**Background**

Small semiconductor laboratories clean wafers by hand, a few at a time, between polishing and the next process step. They need a manual single-wafer wet cleaning station: a free-standing bench with its own chemicals, a turntable, a bath for rinsing and a bath for wafers that must stay wet. We expect to build 20 a year. It is a middle-priced tool; cost matters, but after cleanliness and safety.

**Goals**

- Clean single 100 mm wafers with two dilute chemicals (alkaline or acid), deionised water and nitrogen, at 10 wafers an hour or more.
- Spin-dry at 2,500 rpm or more.
- Also turn polishing carrier plates, 485 mm across and up to 12 kg, never above 40 rpm even if the controls fail.
- At 0.5 L/min, a new fluid replaces the last one at the wafer within 5 s.
- Liquids touch no metal on their way to the wafer.
- Rinse one 25-slot cassette (wafers up to 150 mm, 143 mm long) while another waits under water. The rinsing bath empties within 10 s.
- Fast-turning parts stand still before a hand reaching in can touch them.
- Fumes are drawn off.
- 10 kg of bottles stand within reach.

**Constraints**

- At most 1,400 mm wide, 1,350 mm deep and 2,300 mm high, over everything that sticks out.
- At most 320 kg with chemicals aboard and baths empty.
- Wafers and plates are set down, and cassettes lifted over a rim, 850 to 1,100 mm above the floor.
- 10 L of each chemical aboard; the station holds the full leak of one container.
- Site supplies: 230 V single phase, 16 A; deionised water at 3 bar with a return line; nitrogen at 3 bar; air at 5 bar; all three fluids by 8 mm tube. Drains are 50 mm pipe. Exhaust is a 200 mm duct drawing 840 m³/h.
- Indoor use, wet daily, with dilute ammonia, peroxide and acid about.

The designer's answer:

**What has to turn, and how hard**

1. **The wafer is easy to hold; the plate is dangerous.** A 10 g wafer 0.3 mm off centre at 3,000 rpm pulls 0.010 × 314² × 0.0003 = 0.3 N. A 12 kg plate at that speed would store ½ × (½ × 12 × 0.2425²) × 314² = 17 kJ. A speed limit in software is not enough.

2. **Two drives on one axis.** A second basin for wafers alone would add some 600 mm to a 1,239 mm width, since spray leaving the wafer at 4.2 m/s lands 300 mm from the axis. That breaks the 1,400 limit. So a small chuck turns just above the middle of a slow 510 mm table. The chuck's shaft runs in two 6205 bearings, driven directly by a 1 kW, 3,000 rpm servo through a bellows coupling. The table turns on a quill round the spindle housing, on two 65 x 85 thin bearings. Its 26 rpm gearmotor drives it 80 teeth to 70, so it makes 30 rpm at the motor's rated speed. Four stepped blocks carry the plate 2 mm above the chuck's pins.

3. **Vacuum holds the wafer.** Edge clamps would shade the edge from the spray. The PVDF chuck has a 96 mm face, so the wafer overhangs 2 mm for tweezers. The grooves alone, about 1,150 mm² at 80 kPa, give 92 N. Six PEEK pins centre the wafer. The suction passes up a 5 mm bore in the shaft, from a gland with two lip seals.

**Getting one fluid out before the next**

4. **One narrow bar for everything.** A 25 mm pipe with an 18 mm bore would hold 117 mL as far as the nozzle, which takes 14 s at 0.5 L/min. A solid PP rod with a 6 mm bore ending at the nozzle holds 13 mL. With the feed tube, swivel and mixing block the total is about 27 mL, or 3.2 s.

5. **An air-driven swing.** The bar needs two positions, so a pneumatic rotary table with stops replaces a servo axis. The nozzle sits 403 mm from the swing axis, the same as the chuck's centre. The feed tube runs down the hollow shaft to a swivel, so it does not flex.

6. **Gas pushes the chemicals.** Pumps would add wetted moving parts. Nitrogen at 1.5 bar presses on two 10 L canisters. Spring-closed diaphragm valves shut the feeds when air or power fails. Opening the canister cupboard vents the gas.

**Keeping water where it belongs**

7. **Spray at 800 rpm.** A drop falls the 25 mm from wafer to front rim in 0.071 s. The rim is 362 mm from the axis, so drops clear it above about 5 m/s, or 960 rpm. The table's basin falls 1° to its drain. A standpipe guards the spindle, and the hub's skirt overlaps it by 7 mm.

8. **Tanks one behind the other.** Side by side, even with the longer tank turned, they need 536 mm instead of the 390 mm bay. That makes the station 1,385 mm wide before the rinser's pipes are placed, against a limit of 1,400. The rinser holds 12 L. Through a 50 mm drain pipe (41 mm bore) it would take about 11 s to empty. A 90 mm seat with a plug dropping 25 mm takes about 3 s through the cassette grid (orifice formula, coefficient 0.6). The air cylinder shuts the plug with 804 mm² × 0.5 MPa = 402 N, so the rinser's floor is 20 mm thick.

**A plastic bench that doesn't sag**

9. **PP skin, steel bones.** A stainless skin would put metal around the wet work. PP alone creeps under the spindle and motor. So 10 mm welded PP sheet stands on a welded frame of 38.1 x 1.5 mm 304 tube. The skin weighs an estimated 130 kg; 15 mm sheet would add 65 kg and break the mass limit. Screws of 4.8 mm in 7 mm holes let the sheet grow when warm.

10. **Electrics above, water below.** The height limit leaves room for a 300 mm head, so no leak drips on the switchgear and the drive. The spin motor and the nitrogen heater have to stay below.

11. **Exhaust at three levels.** The plenum draws through a 13-slot grille with a damper, through slots in its floor, and from the canister cupboard. The free area is about 0.047 m², so the slots see 840/3,600/0.047 = 5 m/s. The shelf for bottles forms the plenum's roof.

**Making, at 20 a year**

No mould pays at this number.

- PP panels, tanks, doors: routed from sheet, hot-gas welded. Parts stay flat, with inside corners the cutter can leave.
- Frame: sawn tube and laser-cut plate, TIG-welded.
- Shaft and hub: turned 316. Housing, gland, lantern and quill: turned 6061; the quill's teeth are hobbed.
- Chuck: turned PVDF, with milled grooves and a lapped face.
- Manifold and mixing block: milled PVDF.
- Spray bar: gun-drilled PP rod.
- Fluid tubes: PFA 8 x 6, formed hot.
- Curtain covers: acrylic, laser-cut and bent hot.
- Bought: motors, bearings, seals, actuators, valves, fittings, canisters, castors, hinges, latches, controls, light curtain, lamp.

**Assembly**

1. Weld the frame; fit castors, floor, spindle plate and valve plate.
2. Weld in sides, basins, decks, tanks and splash wall; bolt the dump valve in from below; fill-test.
3. Weld plenum, shelf and head; fit the electrics.
4. Build the spindle with its quill on the bench; bolt it in from below, then the table drive.
5. Lay the deck panel; fit hub, table and chuck.
6. Fit grille, arm, hand valves and light curtain.
7. Pipe and wire; hang doors; close covers; trip every interlock.

**Check against the brief**

- 10 wafers an hour: to be tested; an estimated cycle of 2 to 5 minutes gives at least 12.
- Drying speed: met, 3,000 rpm.
- Plate at 40 rpm at most: to be tested; 30 rpm at the motor's rated speed, but a lightly loaded DC motor runs faster. Its no-load speed at the supply's highest voltage must be shown to stay under 35 rpm, which is 40 at the table. The 486 mm seat takes the 485 mm plate, but the PP table's sag under 12 kg, with only 2 mm over the pins, has still to be worked out.
- Fluid change in 5 s: **missed** between the two chemicals. They share about 1.4 m of 6 mm bore tube before the mixing block, 40 mL, so a change takes at least (27 + 40)/8.3 = 8 s, plus the filter and the hand valve. Before release, each needs its own line, filter and hand valve as far as the mixing block, which avoids those 40 mL. After that the chemicals, like water and nitrogen now, are to be tested; 3.2 s is one volume, and mixing will lengthen it.
- No metal in liquid paths: to be tested on the parts delivered. The paths are PP, PFA, PVDF, PTFE and rubber seals, and the check valves, which often have steel springs, are ordered with PEEK ones.
- Cassettes: to be tested. Both openings take them, but the rinser has 170 mm of water over its grid, so 150 mm wafers must stand less than 20 mm above it.
- Bath empty in 10 s: to be tested; calculated 3 s.
- **Hands: missed.** The light curtain lies flat, 124 mm above the wafer. A hand at 2 m/s covers that in 0.06 s; the chuck needs an estimated 0.1 s to stop. A low reach can also pass under the field. A clear front screen that leaves no gap through which a hand reaches the chuck, shut before the chuck starts and locked until it stands still, is needed before release.
- Fumes: to be tested. The front opening is about 1 m², so the mean inward speed is only some 0.2 m/s. That suits dilute chemicals only. Shut, the front screen must cover at least half the opening, which doubles the speed to 0.4 m/s or more. The duct's 840 m³/h must still get in, through slots too narrow for a hand.
- Bottles: load not yet shown; 100 N in the middle of a 400 mm shelf span gives about 3 MPa, but the sag from years of creep and the strength of the welds must be calculated before release. Reach is to be tested, as the bottles stand 585 to 880 mm behind the bench's front.
- Size: met, 1,239 wide over the stop button, 1,196 deep from handles to exhaust collar, 2,069 high.
- Mass: to be weighed; estimated 260 to 280 kg.
- Loading heights: met, from 945 mm at the tank cover to 983 mm at the tops of the table's blocks.
- Leak of 10 L: met under the canisters, where the tray holds 13 L round them. Behind the valve plate it is to be tested: walls as low as the tray's 50 mm would hold only 6 L, so the bund's are 80 mm high (0.56 × 0.23 × 0.08 m = 10.3 L), and the probe's cable goes through the plate above them. Only 0.3 L is spare, so a fill with 10 L must show that it holds.
- Site supplies: met; connections match, and the loads draw about 2,300 W, or 10 A.
- Daily wet use among chemicals: to be tested. The skin is plastic, but the aluminium spindle parts and the painted motors rely on seals and exhaust. The swing arm's aluminium air table stands open to splashes on the rear deck, so it needs a plastic cover.
- Middle price: not costed.

Two more trade-offs. There is no splash wall at the front, so drops left on the wafer when it speeds up past 960 rpm can fly over the front rim, toward the operator and perhaps with chemical in them. A light field can't stop them, so the front screen must close down onto the rim. Others would cross the divider into the baths, as its top lies 25 mm below the wafer. So a 70 mm splash wall stands on it, ending 45 mm above the wafer and 79 mm below the light field. The vacuum seals rub at full speed, so I plan to change them yearly. The model still lacks the front screen, the air table's cover and the separate chemical lines with their own filters and hand valves.

design.py (build123d, millimetres) builds the pieces and their assembly, and ends with product, the parts list, where each made piece names the folder of its shop programs. Its other words: bodies: what moves as one, the first standing still; joins: how the copies of a body hold; joints: a tree, each at 0 in the pose drawn; stops: copies that meet at the end of a range; couples: gears, screws, belts and cables; order: each copy with the way it comes from, and how far; show: about six seconds of the product at work; carries: the load of its use; yearly: how many are made in a year; spec: the ratings, loads, sizes and flows of such a product; drives: what moves each axis; tools: tool points with their payload; harnesses: wires and cables with their ends, holds and runs, cut to length; fills: oil, gas, sand, potting or vacuum in a vessel, not drawn; tolerances: datums, sizes and fits that matter, by piece. Part 1 of 8:

FILE: design.py
"""Manual single-wafer wet cleaning station: a welded polypropylene bench with a turntable, a swinging spray bar, a dump rinser and a holding tank."""

import math

from build123d import *


# A span is (u0, u1, v0, v1): x and z on a panel that faces the front, y and z on a side panel, x and y on a level one.

# Body
WALL = 10  # polypropylene sheet
THIN = 5  # covers, tray, damper
CORNER = 4  # inside corner that the router leaves
HALF = 600
INSIDE = HALF - WALL
DEPTH = 1100
REAR = DEPTH - WALL
BASE = 60  # skirt over the floor
TOP = BASE + 2000
RIM = BASE + 885
DECK = RIM - 55
CEILING_Z = TOP - 300
HEAD_Y = 310
KNEE_Z, KNEE_R = 1680, 60  # where the side's slope meets the head
BACK_Y = 880
PLENUM_Y, PLENUM_Z = 780, 1070
SHELF_Y, SHELF_Z, LIP_H = 575, 1375, 23
COLUMN_X = -520
DIVIDER_X = 190
SEAM_Y = 612  # between the loose deck panel and the welded rear deck
GAP = 2  # round doors and loose panels
G18, G14 = 9.73, 13.16  # pipe threads G1/8 and G1/4
PIPE_HOLE = {25: 25.4, 50: 50.8, 125: 126.4, 200: 202}  # PP pipe is made to plus limits only, DIN 8077
PITCH = {3: 0.5, 4: 0.7, 5: 0.8, 6: 1, 8: 1.25, G18: 0.907, 10: 1.5, 12: 1.75, G14: 1.337, 16: 1.5, 20: 1.5}

# Frame
TUBE, TUBE_WALL, TUBE_R = 38.1, 1.5, 3
PLATE_T = 9.53
FRAME_Y = 24
FRAME_TOP = BASE + TUBE
FLOOR_TOP = FRAME_TOP + WALL
POST_X = (-INSIDE + TUBE / 2, 62.5, INSIDE - TUBE / 2)
POST_Y = (FRAME_Y + TUBE / 2, REAR - TUBE / 2)
JOIST_X = -255
LEFT_RAIL_Z, RIGHT_RAIL_Z = 708, 550  # top faces
RIGHT_RAIL_Y = (120, 640)
VALVE_PLATE_Y = 800
HEAD_ARM_L = 720
CASTOR_PAD, CASTOR_HOLES, CASTOR_PLATE = 140, 58, 73  # the fork swivels clear of the rails
CASTOR_H = FRAME_TOP - PLATE_T
TAPPING_PILOT, TAPPING_CLEAR = 3.8, 7  # the play lets the sheet grow when warm
FLOOR_SCREW_PITCH = 300
REAR_SCREW_Z = (240, 700, 1160, 1620)
VALVE_PLATE_SCREWS = 540

# Turntable: it turns slowly on a quill of its own, round the chuck's fast spindle
TABLE_X, TABLE_Y, TABLE_Z = -190, 372, 958
TABLE_D, TABLE_T, TABLE_BEVEL = 510, 20, 1
BLOCK_ANGLE, BLOCK_W, BLOCK_R, BLOCK_H, BLOCK_BEVEL = 55, 104, 222, 25, 3
CARRIER_SEAT_D, STEP_H = 486, 16  # polishing carrier plate 485; fingers pass under it
CHUCK_D, CHUCK_T, CHUCK_Z = 108, 10, TABLE_Z + 2  # wafer chuck 100
CHUCK_FACE_D, CHUCK_LEDGE = 96, 6  # the wafer overhangs the face, so that tweezers take its edge
CENTRING_PIN, CENTRING_HOLE, CENTRING_RING, CENTRING_COUNT = (2, 12), 1.9, 102.6, 6
CHUCK_GROOVES, GROOVE_W, GROOVE_DEEP = (12, 24, 36), 2, 0.8
CHUCK_STEM_D, CHUCK_STEM_L, CHUCK_SOCKET_Z = 40, 20, -1
WASHER = (6.4, 18, 1.6)  # wide washers keep the screws from sinking into the plastic
MOAT, MOAT_DRAIN, MOAT_DRAIN_R = (102, 8.5), (8, 4), (44, 84)  # what creeps under the chuck runs out below the table

# Spindle, heights over the floor
SEAT_Z = TABLE_Z - TABLE_T
NOSE_D, NECK_D, COLLAR_D, JOURNAL_D, LAND_D, STUB_D = 14, 25, 32, 25, 20, 19
NOSE_PLAY, COLLAR_TOP = 0.02, 900
VACUUM_BORE, CROSS_BORE, PIN_BYPASS = 5, 4, (9, 8)  # the air passes the drive pin in a counterbore
NOSE_RING, NOSE_RING_Z, NOSE_GROOVE = (10, 2), 946, (10.8, 2.65)
PIN_D, PIN_L, PIN_HOLE, PIN_Z = 3, 32, 2.9, 954.5
BEARING_D, BEARING_W = 52, 15  # 6205
LOWER_BEARING_Z, UPPER_BEARING_Z, BEARING_NUT_W = 768, 856, 12
COLLAR_Z = UPPER_BEARING_Z + BEARING_W
WAVE_OD, WAVE_ID, WAVE_T, WAVE_H, WAVE_FREE = 51.6, 43.5, 0.6, 2.4, 4
HOUSING_D, ABUTMENT_D, HOUSING_Z, HOUSING_TOP = 71, 43, 755, 890
FLANGE_D, FLANGE_T, FLANGE_BOLTS = 120, 12, 104
CAP_T, CAP_BOLTS, COLLAR_BORE = 5, 50, COLLAR_D + 2
GLAND_Z, GLAND_BORE, PORT_Z, PILOT_D, PILOT_H = 723, 28, 742, 70, 3
PILOT_SPIGOT, GLAND_SPIGOT = PILOT_D - 0.04, BEARING_D - 0.02  # the bellows coupling takes up the play
SEAL_D, SEAL_W, SEAL_Z = 35, 7, (730, 747)
LANTERN_D, LANTERN_FLANGE_D, LANTERN_BOLTS, LANTERN_FOOT_D, LANTERN_FOOT_T = 90, 180, 160, 136, 16
KEY_HOLE, KEY_FACE_D, KEY_FACE_X = 10, 14, 37
COUPLING_D, COUPLING_L, COUPLING_HUB, COUPLING_Z = 55, 69, 27, 648
CLAMP_SCREW = (18.5, 10)  # from the coupling's axis and from its end
MOTOR_Z, MOTOR_SQ, MOTOR_BOLTS, MOTOR_SPIGOT, MOTOR_FLANGE, MOTOR_SHAFT_L, MOTOR_L = 620, 100, 115, 95, 10, 55, 141
KEY_FACE = (KEY_FACE_X, CLAMP_SCREW[0], COUPLING_Z + CLAMP_SCREW[1] - MOTOR_Z)
SHAFT_Z = COUPLING_Z + COUPLING_L - COUPLING_HUB
BEARING_NUT_Z = LOWER_BEARING_Z - BEARING_NUT_W
SEAT_D, SEAT_LIMITS = JOURNAL_D + 0.01, (0.002, 0.011)  # k5
SHAFT_STEPS = [(STUB_D, GLAND_Z - PILOT_H), (LAND_D, BEARING_NUT_Z), (JOURNAL_D, LOWER_BEARING_Z), (SEAT_D, COLLAR_Z), (COLLAR_D, COLLAR_TOP),
               (NECK_D, CHUCK_Z - CHUCK_STEM_L), (NOSE_D - NOSE_PLAY, TABLE_Z)]  # diameter and top; the chuck stands on the neck's shoulder
SHAFT_GROOVES = {"land": (LAND_D - 0.6, BEARING_NUT_Z - 2, BEARING_NUT_Z), "bearing nut": (22.7, LOWER_BEARING_Z - 2.5, LOWER_BEARING_Z + 1),
                 "waist": (JOURNAL_D - 0.6, LOWER_BEARING_Z + BEARING_W + 4, UPPER_BEARING_Z - 4), "seat": (JOURNAL_D - 0.6, COLLAR_Z - 2, COLLAR_Z),
                 "neck": (NECK_D - 0.6, COLLAR_TOP, COLLAR_TOP + 2), "O-ring": (NOSE_GROOVE[0], NOSE_RING_Z - NOSE_GROOVE[1] / 2, NOSE_RING_Z + NOSE_GROOVE[1] / 2)}
SHAFT_THREAD = (JOURNAL_D, 1.5, BEARING_NUT_Z - SHAFT_Z, SHAFT_GROOVES["bearing nut"][1] - SHAFT_Z)
DRIVE_SLOT = (PIN_D + 0.2, PIN_Z - PIN_D)  # width and floor
SPACER_L = UPPER_BEARING_Z - LOWER_BEARING_Z - BEARING_W
CAP_TAP, GLAND_FLAT, GLAND_PORT = (4, 10), (18, 1), (G18, 9, 6)  # port: thread, its length, passage
MOUNT_PITCH, MOUNT_TAB = 212, 50
SPINDLE_PLATE, FITTING_NOTCH = 260, (-12, 12, 0, 88)

# The table's quill and its drive
TABLE_BEARING, TABLE_BEARING_Z = (65, 85, 10), (780, 879.7)  # 6813: bore, outside, width; the lower one carries the weight
TABLE_SEAT_D, TABLE_WAIST = TABLE_BEARING[0] - 0.02, (TABLE_BEARING[0] - 0.6, 794, 876)
QUILL_D, QUILL_Z, QUILL_BORE, QUILL_SEAT_D, QUILL_BOLTS, QUILL_BOLT_TURN, QUILL_TAP = 106, (775, 920), 79, TABLE_BEARING[1] - 0.02, 96, 22.5, (5, 11)
GEAR_MODULE, PRESSURE_ANGLE, BACKLASH, GEAR_W, QUILL_TEETH, DRIVE_TEETH = 1.5, 20, 0.15, 12, 70, 80
HOB_RUN_OUT = (100, QUILL_Z[0] + GEAR_W, QUILL_Z[0] + GEAR_W + 25)
HUB_D, HUB_Z, HUB_SKIRT, HUB_REGISTER, HUB_NECK_D, HUB_BORE, HUB_BOLTS, HUB_TAP = 144, 905, 5, 3, 56, 44, 78, (6, 9)  # its skirt overlaps the standpipe
HUB_SEAL_Z, HUB_POCKET, BONDED_SEAL = 928, (11, 6.5), (5.7, 10, 1)
TABLE_BORE = HUB_NECK_D + 0.2
GEAR_OFF = GEAR_MODULE * (QUILL_TEETH + DRIVE_TEETH) / 2  # the drive's axis lies left of the spindle's
GEAR_HUB, GEAR_SHAFT_D, GEAR_SHAFT_FLAT, GEAR_SHAFT_L = (22, 11), 8, 3, 27
GEARMOTOR_D, GEARMOTOR_L, GEARMOTOR_PILOT, GEARMOTOR_BOLTS = 42, 150, (25, 2), 35
GEAR_PLATE, GEAR_PLATE_T, GEAR_POST, GEAR_POST_STUD = 160, 4.76, (8, 25), 6
GEAR_POSTS = [(x, y) for x in (-7.5, 27.5) for y in (-50, 50)]  # from the drive's axis
GEAR_PLATE_Z = GLAND_Z + PLATE_T + GEAR_POST[1]
GEAR_GUARD_D, GEAR_GUARD_T, GEAR_GUARD_SCREWS = 129, 25, (130, 136)
GEARMOTOR_NOTCH = (-SPINDLE_PLATE, -88, -23, 23)

# Basins and drains
BASIN_Z, BASIN_FALL = 800, 1  # underside at its middle; degrees down to the rear
STANDPIPE_D, STANDPIPE_Z = 125, (796, 912)
BEARER_H = 50
DECK_BEARER_Y = (WALL, 270, SEAM_Y - WALL)
COVER_BEARER_Y = (WALL, 425, BACK_Y - WALL)
DUMP_TOP = RIGHT_RAIL_Z + WALL
DRAIN, DRAIN_Z, DRAIN_END = (50, 4.6), 200, DEPTH + 45
DRAIN_FITTING = (64, 26, 23)  # outside, centre to the socket's floor, socket depth
BASIN_DRAIN, DUMP_DRAIN = (140, 570), (470, 820)
DECK_HOLES, DECK_HOLE_D = ((92, 528), (92, 365), (-498, 436)), 14
DECK_DRAIN_RINGS = ((110, 12), (150, 16))  # radius and count, under the table

# Swing arm
ARM_X, ARM_Y, BAR_Z = -438, 690, 1039
ARM_SWING = 53  # the stop at which the nozzle sprays the wafer's centre
ARM_PAD = (130, 80, 15)
ROTARY = (117, 65, 37)  # body of the air table
ROTARY_H, ROTARY_TABLE_D, ROTARY_BOLTS, ROTARY_FEET, ROTARY_BORE = 54, 60, 43, 88, 10
ROTARY_PORTS = ((-18, 27), (4, 11))  # across and up, in its end face
ROTARY_GROOVE_Z, T_SLOT = (12, 25), (5.2, 2, 6.4, 4.2)  # sensor T-slot: width and depth of its neck, and of its floor
FORK_L, FORK_W, FORK_T, FORK_TOP = 82, 50, 12, 1063
FORK_Z = DECK + ARM_PAD[2] + ROTARY_H
PIPE = (25, 3.5)  # PP-H pipe
PIPE_FITTING = (33, 14, 16)  # outside, centre to the socket's floor, socket depth
BAR_D, BAR_TAIL, BAR_TIP = 25, 55, 540
PLUG_L, PLUG_HEAD = 14, 3
BLANK_AT, NOZZLE_AT = 120, round(math.hypot(TABLE_X - ARM_X, TABLE_Y - ARM_Y))  # a plugged spare seat, and the nozzle that passes over the table's centre
BAR_SEATS = [BAR_TAIL + BLANK_AT, BAR_TAIL + NOZZLE_AT]
BAR_BORE = (6, BAR_SEATS[1] + 3)  # as narrow as the tube and ending at the nozzle, so that each fluid drives out the one before
FEED_SLOT, FEED_TURN = 9, 48  # the feed tube is swung into the upright from behind
NOZZLE_THREAD, NOZZLE_SEAT, NOZZLE_FLAT = 6, 11.5, 11
BAR_TAP = (NOZZLE_THREAD, 8)

# Hand valves and their tubes
TUBING, TUBING_BEND, LOOP_DROP = (8, 1), 18, 50  # PFA 8 x 6
FITTING_H, FITTING_GRIP = 32, 12
VALVE_L, VALVE_AXIS, VALVE_STUDS, BALL_D = 100, 27, 26, 20
VALVE_PAD, VALVE_PAD_SCREWS = (90, 72), (76, 56)
VALVE_X, VALVE_Z = -458, (1297, 1191)
SIDE_VALVE_Y, SIDE_VALVE_Z = 600, 1232
VALVE_Y = PLENUM_Y - WALL - VALVE_AXIS
SIDE_VALVE_X = -INSIDE + WALL + VALVE_AXIS
UNION_THREAD, UNION_H, UNION_TAIL = 16, 26, 32
UNIONS = {"chemical in": (-380, 772), "water in": (-380, VALVE_Y), "nitrogen in": (-566, 636),
          "chemical out": (-562, 758), "water out": (-566, 724), "nitrogen out": (-568, ARM_Y)}  # with room for a spanner
AIR_HOLES, AIR_HOSE = ((-545, 629), (-505, 629)), 4

# Exhaust
GRILLE = (-392, 392, 1105, 1348)
GRILLE_R, GRILLE_SCREW_X, GRILLE_SCREW_Z = 10, 382, (1136, 1316)
GUSSET_X, GUSSET_L, GUSSET_H, GUSSET_TIP = 185, 180, 100, 14
NOTCH_W, NOTCH_Z = 36, 1268
SLOT_W, SLOT_Z, SLOT_PITCH, SLOT_GROUP_X = 15, (1126, 1307), 41.5, 273
SLOT_X = [k * SLOT_PITCH for k in range(-3, 4)] + [s * SLOT_GROUP_X + k * SLOT_PITCH for s in (-1, 1) for k in (-1, 0, 1)]
KNOB_Z, KNOB_D, KNOB_H, KNOB_STUD = 1320, 60, 40, (10, 40)
DAMPER_BOSS = (100, 24, 20)  # the knob's nut
DAMPER = (-340, 340, 1118, 1340)
DAMPER_SLOT_Z, DAMPER_TRAVEL, DAMPER_TONGUE = 1148, 20, 6
DAMPER_RAIL = (DAMPER[0] - 8, DAMPER[1] + DAMPER_TRAVEL + 8, 1107, 1123.5)
RAIL_REBATE, RAIL_REBATE_DEEP = (DAMPER[0], DAMPER[1] + DAMPER_TRAVEL, DAMPER[2], DAMPER[2] + 9), THIN + 0.4
GRILLE_STRIP = (43, 230)
DUCT, DUCT_Z, DUCT_END = (200, 6), 1205, DEPTH + 60  # exhaust collar 200
DECK_VENT = (100, 15, 130, 8)  # slots in the plenum's floor: length, width, pitch, count
CUPBOARD_VENT = (60, SLOT_W, 40, 6)  # the same for the slots by which the plenum draws on the column

# Tanks
COVER = (DIVIDER_X + WALL + 3, INSIDE - GAP, WALL + GAP, BACK_Y - GAP)
RINSER_X, RINSER_Y, WINDOW = 393, 242, 220
COVER_HOLE_D, COVER_HOLE_PITCH, COVER_HOLE_OFF = 8, 60, (163, 172)
HOLDING = (214, 570, 480, 736)  # inside
HOLDING_Z = (700, 925)  # floor and brim
RINSER = (240, 250)  # inside
RINSER_Z = (680, 890)  # floor and weir
RINSER_FLOOR_T = 20  # it takes the dump valve's push
RINSER_SIDE_W, RINSER_SIDE_TOP = 300, 933
WEIR_NOTCH = (20, 30)  # width and pitch
LEG_ARCH = (140, 60)  # lets the dumped water out from under a tank
GRID_Z, GRID_HOLE, GRID_PITCH, GRID_COUNT = 700, 10, 16, (13, 13)  # no finger passes to the dump valve
GRID_RIB, GRID_SCREW = (20, 200), (5, 20)  # polypropylene floats, so the grid is screwed down
GRID_SCREWS = (RINSER[0] - GRID_RIB[0], 160)
SPRAY_Z, SPRAY_OFF, SPRAY_PITCH, SPRAY_TILT = 915, 128, 54, 40
HEADER_X, FEED_Z, FEED_END = 555, 590, BACK_Y + 30
FEEDS = {"spray": (HEADER_X, RINSER_Y), "fill": (320, 330), "holding": (250, 700)}  # where each feed pipe turns up
HOLDING_DRAIN, STOPPER_TOP = (520, 515), 920
SOCKET_D, SOCKET_L, SOCKET_DEEP, SOCKET_FLANGE = 40, 28, 22, (48, 6)
SOCKET_RING, SOCKET_GROOVE, SOCKET_RING_AT = (25, 3), (30, 3.6), 8
SPRAY_X0 = RINSER_X - RINSER[0] / 2 - WALL - 4
SPRAY_SEATS = [RINSER_X + (k - 1.5) * SPRAY_PITCH - SPRAY_X0 for k in range(4)]
LEVEL_AT, LEVEL_HOLE, LEVEL_BRACKET_Z = (228, 57), 36, 915
DUMP_BORE, DUMP_STROKE, DUMP_RING = 90, 25, (100, 4)
DUMP_PLUG_D, DUMP_PLUG_T, DUMP_GROOVE = 122, 32, (4.9, 3.1)
DUMP_CORE = DUMP_RING[0] + 2  # the ring is stretched over it, so that the water can't wash it out
STEM_D, STEM_STUDS = 20, ((8, 12), (10, 23))  # thread and length, below and above
GUIDE_D, GUIDE_FLANGE_D, GUIDE_Z, ROD_SEAL = 60, 172, (510, 590), (28, 5)
GUIDE_HOLE, GUIDE_SEAT_Z, GUIDE_BOLTS, GUIDE_BOLT_COUNT = 126, 530, 152, 6  # the whole valve comes out downward, plug and all
GUIDE_SPIGOT, GUIDE_RING, GUIDE_RING_SEAT = GUIDE_HOLE - 0.6, (125, 4), (136, 3.1)
GUIDE_RELIEF, WEEP_SLOT, TOMMY_HOLE = (22, 25), (8, 2, 32), (4, 7)
PLUG_TAP, GUIDE_TAP = (STEM_STUDS[1][0], 25.5), (5, 18)
ROD_SEAL_Z = (GUIDE_Z[1] - 2 * ROD_SEAL[1], GUIDE_Z[1] - ROD_SEAL[1] + 0.5)
DUMP_PLUG_Z = RINSER_Z[0] - RINSER_FLOOR_T - DUMP_PLUG_T

# Light curtain
CURTAIN_Y, CURTAIN_Z, CURTAIN_L, CURTAIN_SQ, CURTAIN_CAP = 392, 1094, 310, 30, 18
GUARD_L, GUARD_T, GUARD_DEEP, GUARD_Z, GUARD_FLANGE, GUARD_SCREWS = 320, 3, 39, (-24, 22), 22, 260
GUARD_Y, GUARD_GAP = CURTAIN_Y + 7, 1
CURTAIN_CABLES, CABLE_HOLE = ((-510, 1091), (578, 1091)), 8

# Doors
OPENINGS = {"Tall": (-550, 30, 96, 620), "Low": (95, 550, 96, 435)}
HINGE_W, HINGE_H, HINGE_T, HINGE_KNUCKLE, HINGE_HOLES, HINGE_IN = 42, 46, 6, 11, (27, 28), 73
HANDLE_L, HANDLE_W, HANDLE_H, HANDLE_HOLES = 113, 26, 36, 92
HANDLE_AT = {"Tall": (39, 357), "Low": (33, 265)}  # from the meeting line; height
LATCH_D, LATCH_BARREL, LATCH_OFF, LATCH_IN, LATCH_DEEP, LATCH_REACH = 61, 44, 51, 33, 17, 46
MEETING_STRIP_W, MEETING_LAP, MEETING_END = 40, 15, 75
DOOR_STOP, DOOR_STOP_LAP = (60, 36), 12
DOOR_SWITCH, DOOR_SWITCH_HOLES, DOOR_SWITCH_X, DOOR_SWITCH_Z = (88, 25, 13), 78, -450, (635, 603)  # on the front panel, and its magnet on the chemical cupboard's first door

# Head
CONTROL_Z = 1910
HMI, HMI_CUT, HMI_SCREEN, HMI_FRONT, HMI_BACK = (203, 152), (192, 138), (155, 90), 6, 39
LEGENDS = {"left": (-288, -146, 1848, 1940), "right": (136, 378, 1848, 1940)}
LEGEND_T = 1
POWER_X, BUTTON_X = -258, (-176, 176, 257, 338)
BUTTON_NAMES = ["lamp button", "spray button", "rinse button", "reset button"]
POWER_HOLE, BUTTON_HOLE, CONTROL_RECESS, KEY_NOTCH = 22.3, 19.2, 40, 4.2
LAMP_OPENING = (-420, 420, 440, 700)
LAMP, LAMP_T, DIFFUSER, DIFFUSER_T, LAMP_SEAL_T = (880, 300), 10, (870, 290), 4, 2
LAMP_CLEAT, LAMP_SCREWS, LAMP_BOX = (30, 260), (912, 200), (370, 430, -20, 20)
HATCH = (-490, 490, 350, 760)
STOP_AT = (200, 750)  # emergency stop on the left side, by the operator's hand at the turntable

# Rear
SERVICE_OPENING = (-510, 510, 290, 1020)
ELECTRIC_OPENING = (-420, 510, 1790, 1990)
COVER_LAP = 28
FAN_X, FAN_CUT, FAN_DEEP = (-260, 250), 124, 75
MAIN_SWITCH_AT, MAINS_GLAND_AT = (-500, 1895), (-500, 1830)
ENTRY_Y = 905  # where the cables come up from the back wall
CEILING_GROMMETS = ((40, ENTRY_Y), (180, ENTRY_Y))
CEILING_GLANDS = {"motor": (450, 1066), "encoder": (406, 1066), "heater": (-410, ENTRY_Y)}
LOOM_AT, DECK_GROMMET, LEVEL_GROMMET = (120, ENTRY_Y + 5), (-400, 756), (120, 740)
GROMMETS = {"Cable grommet": (CABLE_HOLE, 5.6, WALL), "Hose grommet": (CABLE_HOLE, AIR_HOSE, WALL),
            "Loom grommet": (28, 22, WALL), "Plate grommet": (16, 11, 2.7)}  # hole, bore, wall
WAIST_OVER = {"Cable grommet": 0.5, "Hose grommet": 0.7}  # in wet walls the hole squeezes the waist by a sixth

# Electrics
PANEL_Y, PANEL_W, PANEL_H, PANEL_FOOT, PANEL_T, PANEL_BEND = 800, 1060, 260, 130, 2.66, 3
PANEL_SCREWS = [(240 * k, 916) for k in range(-2, 3)]
FOOT_NOTCHES = [(x0, x1, BACK_Y + WALL - PANEL_Y, PANEL_FOOT + 2 * WALL) for x0, x1 in ((-435, -385), (20, 200))]  # round the cable entries
RAIL_X, RAIL_Z, RAIL_L, RAIL_H, RAIL_SCREWS, RAIL_SLOT = -120, 1902, 680, 7.5, 660, 8
DUCTING, DUCTING_Z, DUCTING_SLOT = (40, 80), (1797, 2007), (14, 20)  # slot: width and pitch
DRIVE_X, DRIVE, DRIVE_HOLES, DRIVE_ROWS = 430, (70, 168, 180), (58, 156), 14
DRIVE_SOCKETS, DRIVE_TERMINALS = {"encoder": -44, "torque off": -8, "bus": 28}, {"supply": -52, "motor": -24}
BOARD_X, BOARD, BOARD_CORNER, BOARD_HOLES = 320, (100, 70, 1.6), 2, (90, 60)
PLATE_GROMMET, EARTH_STUD_Z, LUG_T = (290, 1995), 1880, 0.8
EARTH_SCREWS = {"mains": (-515, 1930), "control": (-280, 1972), "frame": (-515, 1960)}
EARTH_BAR, EARTH_BAR_AT, EARTH_BAR_HOLES, EARTH_BAR_FOOT, EARTH_BAR_PITCH = (68, 9, 14), (-510, 858), 58, 6, 7
EARTHED = ("plate", "supply", "heater", "fan", "drive", "supply in")  # each has its own wire to the earth bar
LINK_X = {"mains": -485, "control": 245}  # where each loom passes from one duct to the other

# The nets of each cable's terminals, from the left; the cable comes from below, the panel's wires from above
MAINS_TERMINALS = {"supply": ("L0", "N0", "PE"), "heater": ("L5", "N3", "PE"), "fan": ("L2", "N", "PE"), "drive": ("L", "N", "PE")}
SOLENOIDS = ("SWING", "PARK", "NITROGEN", "CHEMICAL1", "CHEMICAL2", "WATER", "SPRAY", "INLET", "FILL", "HOLDING", "DUMP", "SEAT")
FIELD_TERMINALS = {"sender": ("+24VF", "0V"), "valves": (*SOLENOIDS, "0V"), "table": ("TURN", "0V"), "door": ("GAS", "PRESSURISE"), "gas": ("PRESSURISE", "0V"),
                   "ejector": ("+24VF", "0V", "SUCK", "RELEASE", "VACUUM"), **{name: ("+24VF", name.upper()) for name in ("exhaust", "parked", "swung", "level", "shut")},
                   "stop": ("GUARD1", "GUARD2", "OSSD1", "OSSD2"), "receiver": ("+24VF", "0V", "OSSD1", "OSSD2")}
BOARD_TERMINALS = {"J1": ("TRAY_DRY", "BUND_DRY", "0V", "+24VF"), "J2": ("TRAY_PROBE", "0V"), "J3": ("BUND_PROBE", "0V")}
TERMINALS = {piece: [name for name, nets in cables.items() for _ in nets] for piece, cables in (("Rail terminal", MAINS_TERMINALS), ("Signal terminal", FIELD_TERMINALS))}

# Fluid parts in the cupboard
TRAY, TRAY_H = (-535, 15, 80, 780), 50
CANISTER_D, CANISTER_H, CANISTERS = 220, 310, ((-400, 230), (-130, 230))
CANISTER_LID, CANISTER_PORTS, CANISTER_PORT_H, CANISTER_VENT_Y = (100, 24), 50, 46, -32
LID_TAPS = [(CANISTER_PORTS / 2, 0), (0, -CANISTER_VENT_Y)]  # for the outlet's check valve and the relief valve
LINE_OFF, LINK = 20, 55  # the lines' axes over the valve plate; a straight link between two fittings
FRONT_LINE, REAR_LINE = VALVE_PLATE_Y - LINE_OFF, VALVE_PLATE_Y + WALL + LINE_OFF
LINE_PITCH, PILOT_Z, PILOT_HALF, PILOT_TOP, PILOT_SEAT, PILOT_LIFT = 75, 480, 42, 94, 17, 5
LINE_X = {name: -455 + LINE_PITCH * k for k, name in enumerate(("nitrogen", "first chemical", "second chemical", "water", "spray", "fill", "holding"))}
INLET_VALVE = (-135, 240)  # it lies level under the manifold, and shuts all the water off
PILOT_VALVES = {name: (x, PILOT_Z) for name, x in LINE_X.items()} | {"inlet": INLET_VALVE}
TEE_HALF, FILTER_HALF, HEATER_HALF, REGULATOR_HALF, CHECK_VALVE_H, SWIVEL_H = 28, 50, 112, 20, 46, 36
FITTING_FLOOR = FITTING_H - FITTING_GRIP
CHEMICAL_TEE_Z = PILOT_Z + PILOT_HALF + LINK + TEE_HALF - 2 * FITTING_GRIP
FILTERS = [(LINE_X["nitrogen"], PILOT_Z - PILOT_HALF - LINK - FILTER_HALF + 2 * FITTING_GRIP),
           (LINE_X["first chemical"], CHEMICAL_TEE_Z + TEE_HALF + LINK + FILTER_HALF - 2 * FITTING_GRIP)]
PORT, PASSAGE, BLOCK_SQ, BLOCK_SCREW_OFF = (G14, 12), 6, 2 * LINE_OFF, 13  # G1/4 ports of the three blocks
WATER_BLOCK_L, WATER_GALLERY = 3 * LINE_PITCH + 50, (8, 3 * LINE_PITCH + 32)
WATER_BLOCK = ((LINE_X["water"] + LINE_X["holding"]) / 2, PILOT_Z - PILOT_HALF + FITTING_GRIP - LINK - FITTING_FLOOR - LINE_OFF)
WATER_PORTS = [(k - 1.5) * LINE_PITCH for k in range(4)]
WATER_SCREWS = [(s * LINE_PITCH, s * BLOCK_SCREW_OFF) for s in (-1, 1)]
GAS_REGULATOR, GAS_BLOCK_L, GAS_GALLERY, GAS_PORTS = (-375, 570), 80, (8, 58), (-14, 14)
GAS_BLOCK = (GAS_REGULATOR[0] + REGULATOR_HALF + 2 * FITTING_FLOOR + LINK + GAS_BLOCK_L / 2, GAS_REGULATOR[1])
GAS_SCREWS = [(s * 31, s * BLOCK_SCREW_OFF) for s in (-1, 1)]
GAS_VALVE, GAS_VALVE_SOCKET = (LINE_X["nitrogen"], 290), (15, 0, 54)
MIXER_SQ, MIXER_H, MIXER_BORE, MIXER_Z, MIXER_SCREWS = 50, 44, 9, 791, [(-17, -17), (17, 17)]
MIXER_SHELF = (ARM_X - 35, ARM_X + 35, SEAM_Y + WALL, ARM_Y + 30)
HEATER_AT, HEATER_OFF, HEATER_AXIS, HEAT_SHIELD = (-475, 690), 50, 40, (120, 230, 1.52)
POST_DROP, POST_THREAD, POST_TAP = 100, 5, 12  # the lower pair of standoffs takes the heater's overhang
SHIELD_Y = VALVE_PLATE_Y + WALL + HEATER_OFF
EJECTOR_AT, EJECTOR_HALF, EJECTOR_SOCKET, EJECTOR_PORTS = (-40, 510), 40, (8, 35, 66), (22, 42)  # ports: air and vacuum
FOOT_HOLES = {"valve": (52, 0), "regulator": (56, 36), "heater": (68, 0), "ejector": (44, 0), "manifold": (206, 0), "switch": (84, 0)}
HOSE_WAY, PROBE_WAY = (-400, -285, 340, 410), (-25, 25, 190, 232)  # the probe's cable passes above the bund's walls
BUND, BUND_H = (-545, 35, VALVE_PLATE_Y + WALL, 1050), 80  # it holds a canister's 10 litres
TANK_LINES = {"holding": 970, "fill": 995, "spray": 1020}  # y at which each crosses the chase

# Cable ways
TIE_PITCH = 140
BRIDGE_Z = 605  # underside of the shelf and the bridge that carry the motor's cables
CABLE_SHELF = (-200, -140, 580, VALVE_PLATE_Y)
BRIDGE, BRIDGE_BEND = (-445, 410, BACK_Y + WALL, 950), 40
BRIDGE_HOLE_Y = BRIDGE[3] - 9
CABLE_WAY = (CABLE_SHELF[0] - WALL, -20, BRIDGE_Z + WALL, 660)
COMB_X, COMB = 200, (BACK_Y + WALL, 1040, FEED_Z - 25, BRIDGE_Z)
PILOT_HOSE_X = {name: x + 18 for name, (x, _) in PILOT_VALVES.items()}  # beside each valve's own line
DUMP_HOSE_X = (RINSER_X - 25, RINSER_X)

# Pneumatics, on the back wall over the wet parts
AIR_PLATE, AIR_Y = (-390, 38, 900, 1000), BACK_Y + 2 * WALL
MANIFOLD_AT, AIR_REGULATOR, AIR_REGULATOR_AXIS = (-270, 950), (-22, 950), 30
EXHAUST_SWITCH_AT, EXHAUST_TAP = (250, 960), (250, 1130)
INLETS = {"water": (INLET_VALVE[0] + 80, INLET_VALVE[1]), "return": (LINE_X["holding"], DRAIN_Z), "nitrogen": (LINE_X["nitrogen"], DRAIN_Z), "air": (160, 1090)}

# Panels
FRONT = (-HALF, HALF, BASE, RIM)
SIDE = (WALL, DEPTH, BASE, TOP)
FASCIA = (-INSIDE, INSIDE, CEILING_Z, TOP)
ROOF = (-INSIDE, INSIDE, HEAD_Y + WALL, DEPTH)
CEILING = (-INSIDE, INSIDE, HEAD_Y + WALL, REAR)
BACK_WALL = (-INSIDE, INSIDE, RIGHT_RAIL_Z, CEILING_Z)
REAR_PANEL = (-INSIDE, INSIDE, BASE, TOP - WALL)
FLOOR = (-INSIDE, INSIDE, FRAME_Y + TUBE + 1, REAR - TUBE - 1)
PLENUM_FRONT = (COLUMN_X, INSIDE, PLENUM_Z, SHELF_Z)
PLENUM_FLOOR = (COLUMN_X, INSIDE, PLENUM_Y + WALL, BACK_Y)
COLUMN_FRONT = (-INSIDE, COLUMN_X, DECK, CEILING_Z)
COLUMN_SIDE = (PLENUM_Y + WALL, BACK_Y, DECK, CEILING_Z)
COLUMN_WAY = (-INSIDE + WALL, COLUMN_X - 2 * WALL, PLENUM_Y + 2 * WALL, BACK_Y - WALL)
SHELF = (-INSIDE, INSIDE, SHELF_Y + WALL, BACK_Y)
SHELF_LIP = (-INSIDE, INSIDE, SHELF_Z, SHELF_Z + LIP_H)
DIVIDER = (WALL, BACK_Y, RIGHT_RAIL_Z, RIM)
SPLASH_WALL = (WALL, BACK_Y, RIM, RIM + 70)  # it ends above the wafer, but below the spray bar and the light field
DUMP_FLOOR = (DIVIDER_X + WALL, INSIDE, WALL, BACK_Y)
BASIN_FLOOR = (-INSIDE, DIVIDER_X, WALL, SEAM_Y - 0.2)
BASIN_WALL = (-INSIDE, DIVIDER_X, BASIN_Z - 15, DECK - WALL)
REAR_DECK = (-INSIDE, DIVIDER_X, SEAM_Y, BACK_Y)
DECK_PANEL = (-INSIDE + 3, DIVIDER_X - 3, WALL + 3, SEAM_Y - 3)
VALVE_PLATE = (-545, 35, FLOOR_TOP, LEFT_RAIL_Z)

CLEAR = {3: 3.4, 4: 4.5, 5: 5.5, 6: 6.6, 8: 9, 10: 11}  # clearance holes
LOW = (Align.CENTER, Align.CENTER, Align.MIN)
HIGH = (Align.CENTER, Align.CENTER, Align.MAX)
CUT = Mode.SUBTRACT
UP, DOWN, LEFT, RIGHT, FORE, AFT = (0, 0, 1), (0, 0, -1), (-1, 0, 0), (1, 0, 0), (0, -1, 0), (0, 1, 0)


def middle(span):
    return (span[0] + span[1]) / 2, (span[2] + span[3]) / 2


def extent(span):
    return span[1] - span[0], span[3] - span[2]


def grown(span, by):
    return span[0] - by, span[1] + by, span[2] - by, span[3] + by


def own(span, z=0):
    """The sketch plane on which a panel, drawn in the cabinet's coordinates, lies about its own middle."""
    u, v = middle(span)
    return Plane(origin=(-u, -v, z))


def corners(centre, pitch):
    """The places of a pattern of four, or of two where one pitch is nought."""
    return sorted({(centre[0] + a * pitch[0] / 2, centre[1] + b * pitch[1] / 2) for a in (-1, 1) for b in (-1, 1)})


def ring(centre, d, count=4, start=45):
    turns = [math.radians(start + 360 * k / count) for k in range(count)]
    return [(centre[0] + d / 2 * math.cos(a), centre[1] + d / 2 * math.sin(a)) for a in turns]


def cover_screws(opening, across, up):
    u0, u1, v0, v1 = grown(opening, COVER_LAP / 2)
    return [(u0 + (u1 - u0) * i / (across - 1), v0 + (v1 - v0) * j / (up - 1)) for i in range(across) for j in range(up) if i in (0, across - 1) or j in (0, up - 1)]


def aim(at, z_dir, x_dir=None):
    """A place whose z points along z_dir; on a wall its y points up."""
    return Plane(at, x_dir or (RIGHT if z_dir[2] else (-z_dir[1], z_dir[0], 0)), z_dir).location


def area(span, radius=0, mode=Mode.ADD):
    with Locations(middle(span)):
        if radius:
            RectangleRounded(*extent(span), radius, mode=mode)
        else:
            Rectangle(*extent(span), mode=mode)


def holes(places, d):
    with Locations(*places):
        Circle(d / 2, mode=CUT)


def pipe_holes(places, d):
    """The pipe is located by one side of its hole, and the weld fills the rest."""
    holes([(u, v + (PIPE_HOLE[d] - d) / 2 - 0.1) for u, v in places], PIPE_HOLE[d])


def disc(d, z0, z1, mode=Mode.ADD):
    with Locations((0, 0, z0)):
        Cylinder(d / 2, z1 - z0, align=LOW, mode=mode)


def slab(length, width, z0, z1, mode=Mode.ADD):
    with Locations((0, 0, z0)):
        Box(length, width, z1 - z0, align=LOW, mode=mode)


def hexagon(across, z0, z1, mode=Mode.ADD, turn=0):
    with BuildSketch(Plane.XY.offset(z0)) as section:
        RegularPolygon(across / 2, 6, major_radius=False, rotation=turn)
    extrude(section.sketch, amount=z1 - z0, mode=mode)


def tap_drill(d):
    return round(d - PITCH[d] + 0.01, 1)


def run_out(d):
    """How far a blind hole is drilled past its thread."""
    return math.ceil(2 * PITCH[d])


def tapped(d, depth):
    """A blind tapped hole, down from z = 0."""
    disc(d, -depth, 0, CUT)
    disc(tap_drill(d), -depth - run_out(d), 0, CUT)


def rims(part, d, *heights):
    """The round edges of that diameter at those heights."""
    return [e for e in part.edges().filter_by(GeomType.CIRCLE) if abs(2 * e.radius - d) < 0.01 and any(abs(e.arc_center.Z - z) < 0.01 for z in heights)]


def plain(length, width, thick=WALL):
    with BuildPart() as sheet:
        with BuildSketch():
            Rectangle(length, width)
        extrude(amount=thick)
    return sheet.part


def pipe(section, length):
    with BuildPart() as cut:
        with BuildSketch():
            Circle(section[0] / 2)
            Circle(section[0] / 2 - section[1], mode=CUT)
        extrude(amount=length)
    return cut.part


# Places that several pieces share
TABLE = (TABLE_X, TABLE_Y)
TABLE_DRIVE = (TABLE_X - GEAR_OFF, TABLE_Y)
FRAME_MID_Y = sum(POST_Y) / 2
LEFT_BAY_X, RIGHT_BAY_X = sum(POST_X[:2]) / 2, sum(POST_X[1:]) / 2
CASTORS = corners((0, FRAME_MID_Y), (2 * (INSIDE - TUBE) - CASTOR_PAD, POST_Y[1] - POST_Y[0] - TUBE - CASTOR_PAD))
BAY_POSTS = [(POST_X[0], POST_Y[0]), (POST_X[1], POST_Y[0]), (POST_X[1], POST_Y[1])]
MOUNTS = corners(TABLE, (MOUNT_PITCH, MOUNT_PITCH))
FLOOR_SCREWS = [(x, FRAME_MID_Y + k * FLOOR_SCREW_PITCH) for x in POST_X for k in (-1, 1)]
REAR_SCREWS = [(x, z) for x in POST_X[::2] for z in REAR_SCREW_Z]
GRILLE_SCREWS = [(s * GRILLE_SCREW_X, z) for s in (-1, 1) for z in GRILLE_SCREW_Z]
CURTAIN_SCREWS = corners((CURTAIN_Y, CURTAIN_Z), (CURTAIN_L - CURTAIN_CAP, 0))
GUARD_SCREW_UP = GUARD_Z[1] + GUARD_FLANGE - 9
GUARD_HOLES = corners((GUARD_Y, CURTAIN_Z + GUARD_SCREW_UP), (GUARD_SCREWS, 0))
SHIELD_HOLES = corners((0, -POST_DROP / 2), (FOOT_HOLES["heater"][0], POST_DROP))
HEATER_POSTS = [(HEATER_AT[0] + u, HEATER_AT[1] + v) for u, v in SHIELD_HOLES]
REAR_UNIT_SCREWS = [p for at in (*PILOT_VALVES.values(), *FILTERS) for p in corners(at, FOOT_HOLES["valve"][::-1 if at == INLET_VALVE else 1])]
FRONT_UNIT_SCREWS = corners(GAS_REGULATOR, FOOT_HOLES["regulator"]) + corners(EJECTOR_AT, FOOT_HOLES["ejector"]) + corners(GAS_VALVE, FOOT_HOLES["valve"])
AIR_UNIT_SCREWS = corners(MANIFOLD_AT, FOOT_HOLES["manifold"]) + corners(AIR_REGULATOR, FOOT_HOLES["regulator"])
WATER_BLOCK_SCREWS = [(WATER_BLOCK[0] - u, WATER_BLOCK[1] + v) for u, v in WATER_SCREWS]
GAS_BLOCK_SCREWS = [(GAS_BLOCK[0] + u, GAS_BLOCK[1] + v) for u, v in GAS_SCREWS]
LEAVES = [(pair, side) for pair in OPENINGS for side in (-1, 1)]


def leaf_span(pair, side):
    x0, x1, z0, z1 = grown(OPENINGS[pair], -GAP)
    split = (x0 + x1) / 2
    return (x0, split - GAP / 2, z0, z1) if side < 0 else (split + GAP / 2, x1, z0, z1)


def hinge_places(pair, side):
    span = OPENINGS[pair]
    return [(span[side > 0] - side * GAP / 2, z) for z in (span[2] + HINGE_IN, span[3] - HINGE_IN)]


def hinge_holes(pair, side, on_door):
    return [(x + (-side if on_door else side) * HINGE_HOLES[0] / 2, z + k * HINGE_HOLES[1] / 2) for x, z in hinge_places(pair, side) for k in (-1, 1)]


def handle_place(pair, side):
    return middle(OPENINGS[pair])[0] + side * HANDLE_AT[pair][0], HANDLE_AT[pair][1]


def latch_places(pair):
    span = OPENINGS[pair]
    return [(middle(span)[0] - LATCH_OFF, z) for z in (span[2] + LATCH_IN, span[3] - LATCH_IN)]


# ---- Frame: welded stainless tube


def frame_tube(length, pilots=()):
    """Square tube along z about its middle, with pilot holes for tapping screws in its +y wall and a vent in its +x wall."""
    with BuildPart() as tube:
        with BuildSketch():
            RectangleRounded(TUBE, TUBE, TUBE_R)
            RectangleRounded(TUBE - 2 * TUBE_WALL, TUBE - 2 * TUBE_WALL, TUBE_R - TUBE_WALL, mode=CUT)
        extrude(amount=length / 2, both=True)
        with Locations(aim((TUBE / 2, 0, length / 2 - 150), RIGHT), *[aim((0, TUBE / 2, z), AFT) for z in pilots]):
            disc(TAPPING_PILOT, -2 * TUBE_WALL, 0, CUT)
    return tube.part


def make_width_rail():
    return frame_tube(2 * INSIDE)


def make_base_rail():
    return frame_tube(POST_Y[1] - POST_Y[0] - TUBE, (-FLOOR_SCREW_PITCH, FLOOR_SCREW_PITCH))


def make_depth_rail():
    return frame_tube(POST_Y[1] - POST_Y[0] - TUBE)


def make_rear_post():
    top = TOP - WALL - TUBE
    return frame_tube(top - FRAME_TOP, [z - (top + FRAME_TOP) / 2 for z in REAR_SCREW_Z])


def make_bay_post():
    return frame_tube(LEFT_RAIL_Z - FRAME_TOP)


def make_short_post():
    return frame_tube(RIGHT_RAIL_Z - FRAME_TOP)


def make_spindle_rail():
    return frame_tube(POST_X[1] - POST_X[0] - TUBE)


def make_valve_plate_rail():
    return frame_tube(POST_X[1] - POST_X[0] - TUBE, (-VALVE_PLATE_SCREWS / 2, VALVE_PLATE_SCREWS / 2))


def make_basin_rail():
    return frame_tube(POST_X[2] - POST_X[1] - TUBE)


def make_head_rail():
    return frame_tube(HEAD_ARM_L)


def make_tube_plug():  # keeps fumes out of the frame
    bore = TUBE - 2 * TUBE_WALL
    with BuildPart() as plug:
        with BuildSketch():
            RectangleRounded(TUBE, TUBE, TUBE_R)
        extrude(amount=4)
        chamfer(plug.edges().group_by(Axis.Z)[-1], 1.5)
        slab(bore - 4, bore - 4, -14, 0)
        with BuildSketch(*[Plane.XY.offset(-4 * k) for k in (1, 2, 3)]):  # ribs
            RectangleRounded(bore, bore, TUBE_R - TUBE_WALL)
        extrude(amount=-1)
        slab(bore - 8, bore - 8, -14, 0, CUT)
    return plug.part


def make_castor_pad():
    with BuildPart() as pad:
        with BuildSketch():
            Rectangle(CASTOR_PAD, CASTOR_PAD)
            holes(corners((0, 0), (CASTOR_HOLES, CASTOR_HOLES)), 6)
        extrude(amount=PLATE_T)
        chamfer(pad.edges().filter_by(Axis.Z).filter_by(lambda e: abs(e.center().X) > CASTOR_PAD / 2 - 1), 6)  # clears the frame's corner weld
    return pad.part


def make_mount_tab():
    with BuildPart() as tab:
        with BuildSketch():
            RectangleRounded(MOUNT_TAB, MOUNT_TAB, 2)
            holes([(0, 0)], 8)
        extrude(amount=PLATE_T)
    return tab.part


def make_spindle_plate():
    with BuildPart() as plate:
        with BuildSketch():
            RectangleRounded(SPINDLE_PLATE, SPINDLE_PLATE, 20)
            holes([(0, 0)], FLANGE_D + 4)
            area(FITTING_NOTCH, 6, CUT)  # the spindle goes in from below with its vacuum hose on
            area(GEARMOTOR_NOTCH, 12, CUT)
            holes([(x - GEAR_OFF, y) for x, y in GEAR_POSTS], CLEAR[5])
            holes(corners((0, 0), (MOUNT_PITCH, MOUNT_PITCH)), CLEAR[8])
            holes(ring((0, 0), LANTERN_BOLTS), 8)
        extrude(amount=PLATE_T)
    return plate.part


# ---- Cabinet: routed polypropylene, hot-gas welded


def make_floor():
    with BuildPart() as floor:
        with BuildSketch(own(FLOOR)):
            area(FLOOR)
            holes(FLOOR_SCREWS, TAPPING_CLEAR)
        extrude(amount=WALL)
    return floor.part


def keyed_hole(at):
    holes([at], POWER_HOLE)
    holes([(at[0], at[1] + POWER_HOLE / 2)], KEY_NOTCH)  # stops the barrel turning


def side_blank():
    with BuildSketch() as blank:
        Polygon((WALL, BASE), (DEPTH, BASE), (DEPTH, TOP), (HEAD_Y, TOP), (HEAD_Y, KNEE_Z), (WALL, RIM), align=None)
        fillet(blank.vertices().filter_by(lambda v: abs(v.Y - KNEE_Z) < 1), KNEE_R)
        holes(CURTAIN_SCREWS + GUARD_HOLES, 4)
    return blank.sketch


def make_left_side():
    with BuildPart() as side:
        with BuildSketch(own(SIDE)):
            add(side_blank())
            holes(corners((SIDE_VALVE_Y, SIDE_VALVE_Z), VALVE_PAD_SCREWS), 4)
            keyed_hole(STOP_AT)
        extrude(amount=WALL)
        with Locations(own(SIDE)), Locations(STOP_AT):
            disc(CONTROL_RECESS, THIN, WALL, CUT)
    return side.part


def make_right_side():
    with BuildPart() as side:
        with BuildSketch(own(SIDE)):
            add(side_blank())
        extrude(amount=WALL)
    return side.part


def make_front_panel():
    with BuildPart() as front:
        with BuildSketch(own(FRONT)):
            area(FRONT)
            for span in OPENINGS.values():
                area(span, CORNER + GAP, CUT)
            holes([p for leaf in LEAVES for p in hinge_holes(*leaf, False)], 4)
        extrude(amount=WALL)
    return front.part


def control_holes(span):
    if span[0] < POWER_X < span[1]:
        keyed_hole((POWER_X, CONTROL_Z))
    holes([(x, CONTROL_Z) for x in BUTTON_X if span[0] < x < span[1]], BUTTON_HOLE)


def make_fascia():
    with BuildPart() as fascia:
        with BuildSketch(own(FASCIA)):
            area(FASCIA)
            with Locations((0, CONTROL_Z)):
                RectangleRounded(*HMI_CUT, CORNER, mode=CUT)
            control_holes(FASCIA)
        extrude(amount=WALL)
        with Locations(own(FASCIA)), Locations(*[(x, CONTROL_Z) for x in (POWER_X, *BUTTON_X)]):
            disc(CONTROL_RECESS, 0, THIN, CUT)  # thins the sheet to what the buttons' nuts take
    return fascia.part


def make_roof():
    with BuildPart() as roof:
        with BuildSketch(own(ROOF)):
            area(ROOF)
            area(HATCH, WALL, CUT)
            holes(cover_screws(HATCH, 4, 2), 5)
        extrude(amount=WALL)
    return roof.part


def make_ceiling():
    with BuildPart() as ceiling:
        with BuildSketch(own(CEILING)):
            area(CEILING)
            area(LAMP_OPENING, CORNER, CUT)
            with Locations((-INSIDE, REAR), (INSIDE, REAR)):
                RectangleRounded(2 * (TUBE + 1), 2 * (TUBE + 1), CORNER, mode=CUT)  # round the rear posts
            holes(PANEL_SCREWS, 5)
            holes(CEILING_GLANDS.values(), ENTRY_THREAD)
            holes([LOOM_AT], GROMMETS["Loom grommet"][0])
            holes(CEILING_GROMMETS, CABLE_HOLE)
        extrude(amount=WALL)
    return ceiling.part


def make_back_wall():
    with BuildPart() as wall:
        with BuildSketch(own(BACK_WALL)):
            area(BACK_WALL)
            area((-HALF, DIVIDER_X, BASE, DECK - WALL), CORNER, CUT)  # the cupboard opens into the chase
            pipe_holes([(0, DUCT_Z)], DUCT[0])
            pipe_holes([(x, FEED_Z) for x, _ in FEEDS.values()], PIPE[0])
            holes([EXHAUST_TAP], 5)
            holes(CURTAIN_CABLES, CABLE_HOLE)
        extrude(amount=WALL)
    return wall.part


def make_rear_panel():
    with BuildPart() as rear:
        with BuildSketch(own(REAR_PANEL)):
            area(REAR_PANEL)
            area(SERVICE_OPENING, WALL, CUT)
            area(ELECTRIC_OPENING, WALL, CUT)
            holes(cover_screws(SERVICE_OPENING, 4, 3) + cover_screws(ELECTRIC_OPENING, 4, 2), 5)
            holes(REAR_SCREWS, TAPPING_CLEAR)
            pipe_holes([(0, DUCT_Z)], DUCT[0])
            pipe_holes([(BASIN_DRAIN[0], DRAIN_Z), (DUMP_DRAIN[0], DRAIN_Z)], DRAIN[0])
            holes(INLETS.values(), UNION_THREAD)
            holes([MAINS_GLAND_AT], 20)
            keyed_hole(MAIN_SWITCH_AT)
        extrude(amount=WALL)
        with Locations(own(REAR_PANEL)), Locations(MAIN_SWITCH_AT):
            disc(CONTROL_RECESS, THIN, WALL, CUT)
    return rear.part


def cover(opening, across, up, fans=()):
    with BuildPart() as lid:
        with BuildSketch(own(opening)):
            area(grown(opening, COVER_LAP), WALL)
            holes(cover_screws(opening, across, up), CLEAR[6])
            for x in fans:
                with Locations((x, middle(opening)[1])):
                    RectangleRounded(FAN_CUT, FAN_CUT, CORNER, mode=CUT)
        extrude(amount=THIN)
    return lid.part


def make_roof_hatch():
    return cover(HATCH, 4, 2)


def make_service_cover():
    return cover(SERVICE_OPENING, 4, 3)


def make_electrics_cover():
    return cover(ELECTRIC_OPENING, 4, 2, FAN_X)


def make_column_front():
    return plain(*extent(COLUMN_FRONT))

def make_column_side():
    """The column is the chemical cupboard's exhaust shaft: it is open below, and its slots lead into the plenum."""
    length, width, pitch, count = CUPBOARD_VENT
    with BuildPart() as side:
        with BuildSketch(own(COLUMN_SIDE)):
            area(COLUMN_SIDE)
            with Locations((middle(COLUMN_SIDE)[0], middle(PLENUM_FRONT)[1])), GridLocations(1, pitch, 1, count):
                SlotOverall(length, width, mode=CUT)
        extrude(amount=WALL)
    return side.part


def make_shelf():
    with BuildPart() as shelf:
        with BuildSketch(own(SHELF)):
            area(SHELF)
            area((-HALF, COLUMN_X + GAP, PLENUM_Y - GAP, DEPTH), CORNER, CUT)
        extrude(amount=WALL)
    return shelf.part


def make_shelf_lip():
    return plain(*extent(SHELF_LIP))


def make_gusset():
    with BuildPart() as gusset:
        with BuildSketch():
            Polygon((0, 0), (-GUSSET_L, 0), (-GUSSET_L, -GUSSET_TIP), (-GUSSET_TIP, -GUSSET_H), (0, -GUSSET_H), align=None)
        extrude(amount=WALL)
    return gusset.part


def make_lamp_cleat():
    with BuildPart() as cleat:
        with BuildSketch():
            Rectangle(*LAMP_CLEAT)
            holes(corners((0, 0), (0, LAMP_SCREWS[1])), 5)
        extrude(amount=WALL)
    return cleat.part


def make_diffuser():
    return plain(*DIFFUSER, DIFFUSER_T)


def legend_plate(span):
    with BuildPart() as plate:
        with BuildSketch(own(span)):
            area(span, CORNER)
            control_holes(span)
        extrude(amount=LEGEND_T)
    return plate.part


def make_left_legend_plate():
    return legend_plate(LEGENDS["left"])


def make_right_legend_plate():
    return legend_plate(LEGENDS["right"])


def make_curtain_cover():
    """A clear splash cover along x: a flange on the wall, then roof, front and floor."""
    (low, high), t = GUARD_Z, GUARD_T
    with BuildPart() as guard:
        with BuildSketch(Plane.YZ) as section:
            outer = [(high - t, 0), (high, GUARD_DEEP), (low, GUARD_DEEP)]
            inner = [(high, t), (high - t, GUARD_DEEP - t), (low + t, GUARD_DEEP - t)]
            Polygon(outer[0], (high + GUARD_FLANGE, 0), (high + GUARD_FLANGE, t), inner[0], *outer[1:], (low, GUARD_GAP), (low + t, GUARD_GAP), *inner[:0:-1], align=None)
            for bends, radius in ((outer, 2 * t), (inner, t)):
                fillet([v for v in section.vertices() if (round(v.X), round(v.Y)) in bends], radius)
        extrude(amount=GUARD_L / 2, both=True)
        with Locations(*corners((0, GUARD_SCREW_UP), (GUARD_SCREWS, 0))):
            disc(CLEAR[5], 0, t, CUT)
    return guard.part


# ---- Exhaust plenum and damper


def grille_outline(play):
    with BuildSketch() as outline:
        area(grown(GRILLE, play), GRILLE_R + play)
        for x in (-GUSSET_X, GUSSET_X):
            area(grown((x - NOTCH_W / 2, x + NOTCH_W / 2, NOTCH_Z, SHELF_Z), -play), CORNER + GAP - play, CUT)
        fillet([v for v in outline.vertices().group_by(Axis.Y)[-1] if abs(v.X) < GUSSET_X + NOTCH_W], CORNER + play)
    return outline.sketch


def exhaust_slots(z0, z1):
    with Locations(*[(x, (z0 + z1) / 2) for x in SLOT_X]):
        SlotOverall(z1 - z0, SLOT_W, rotation=90, mode=CUT)
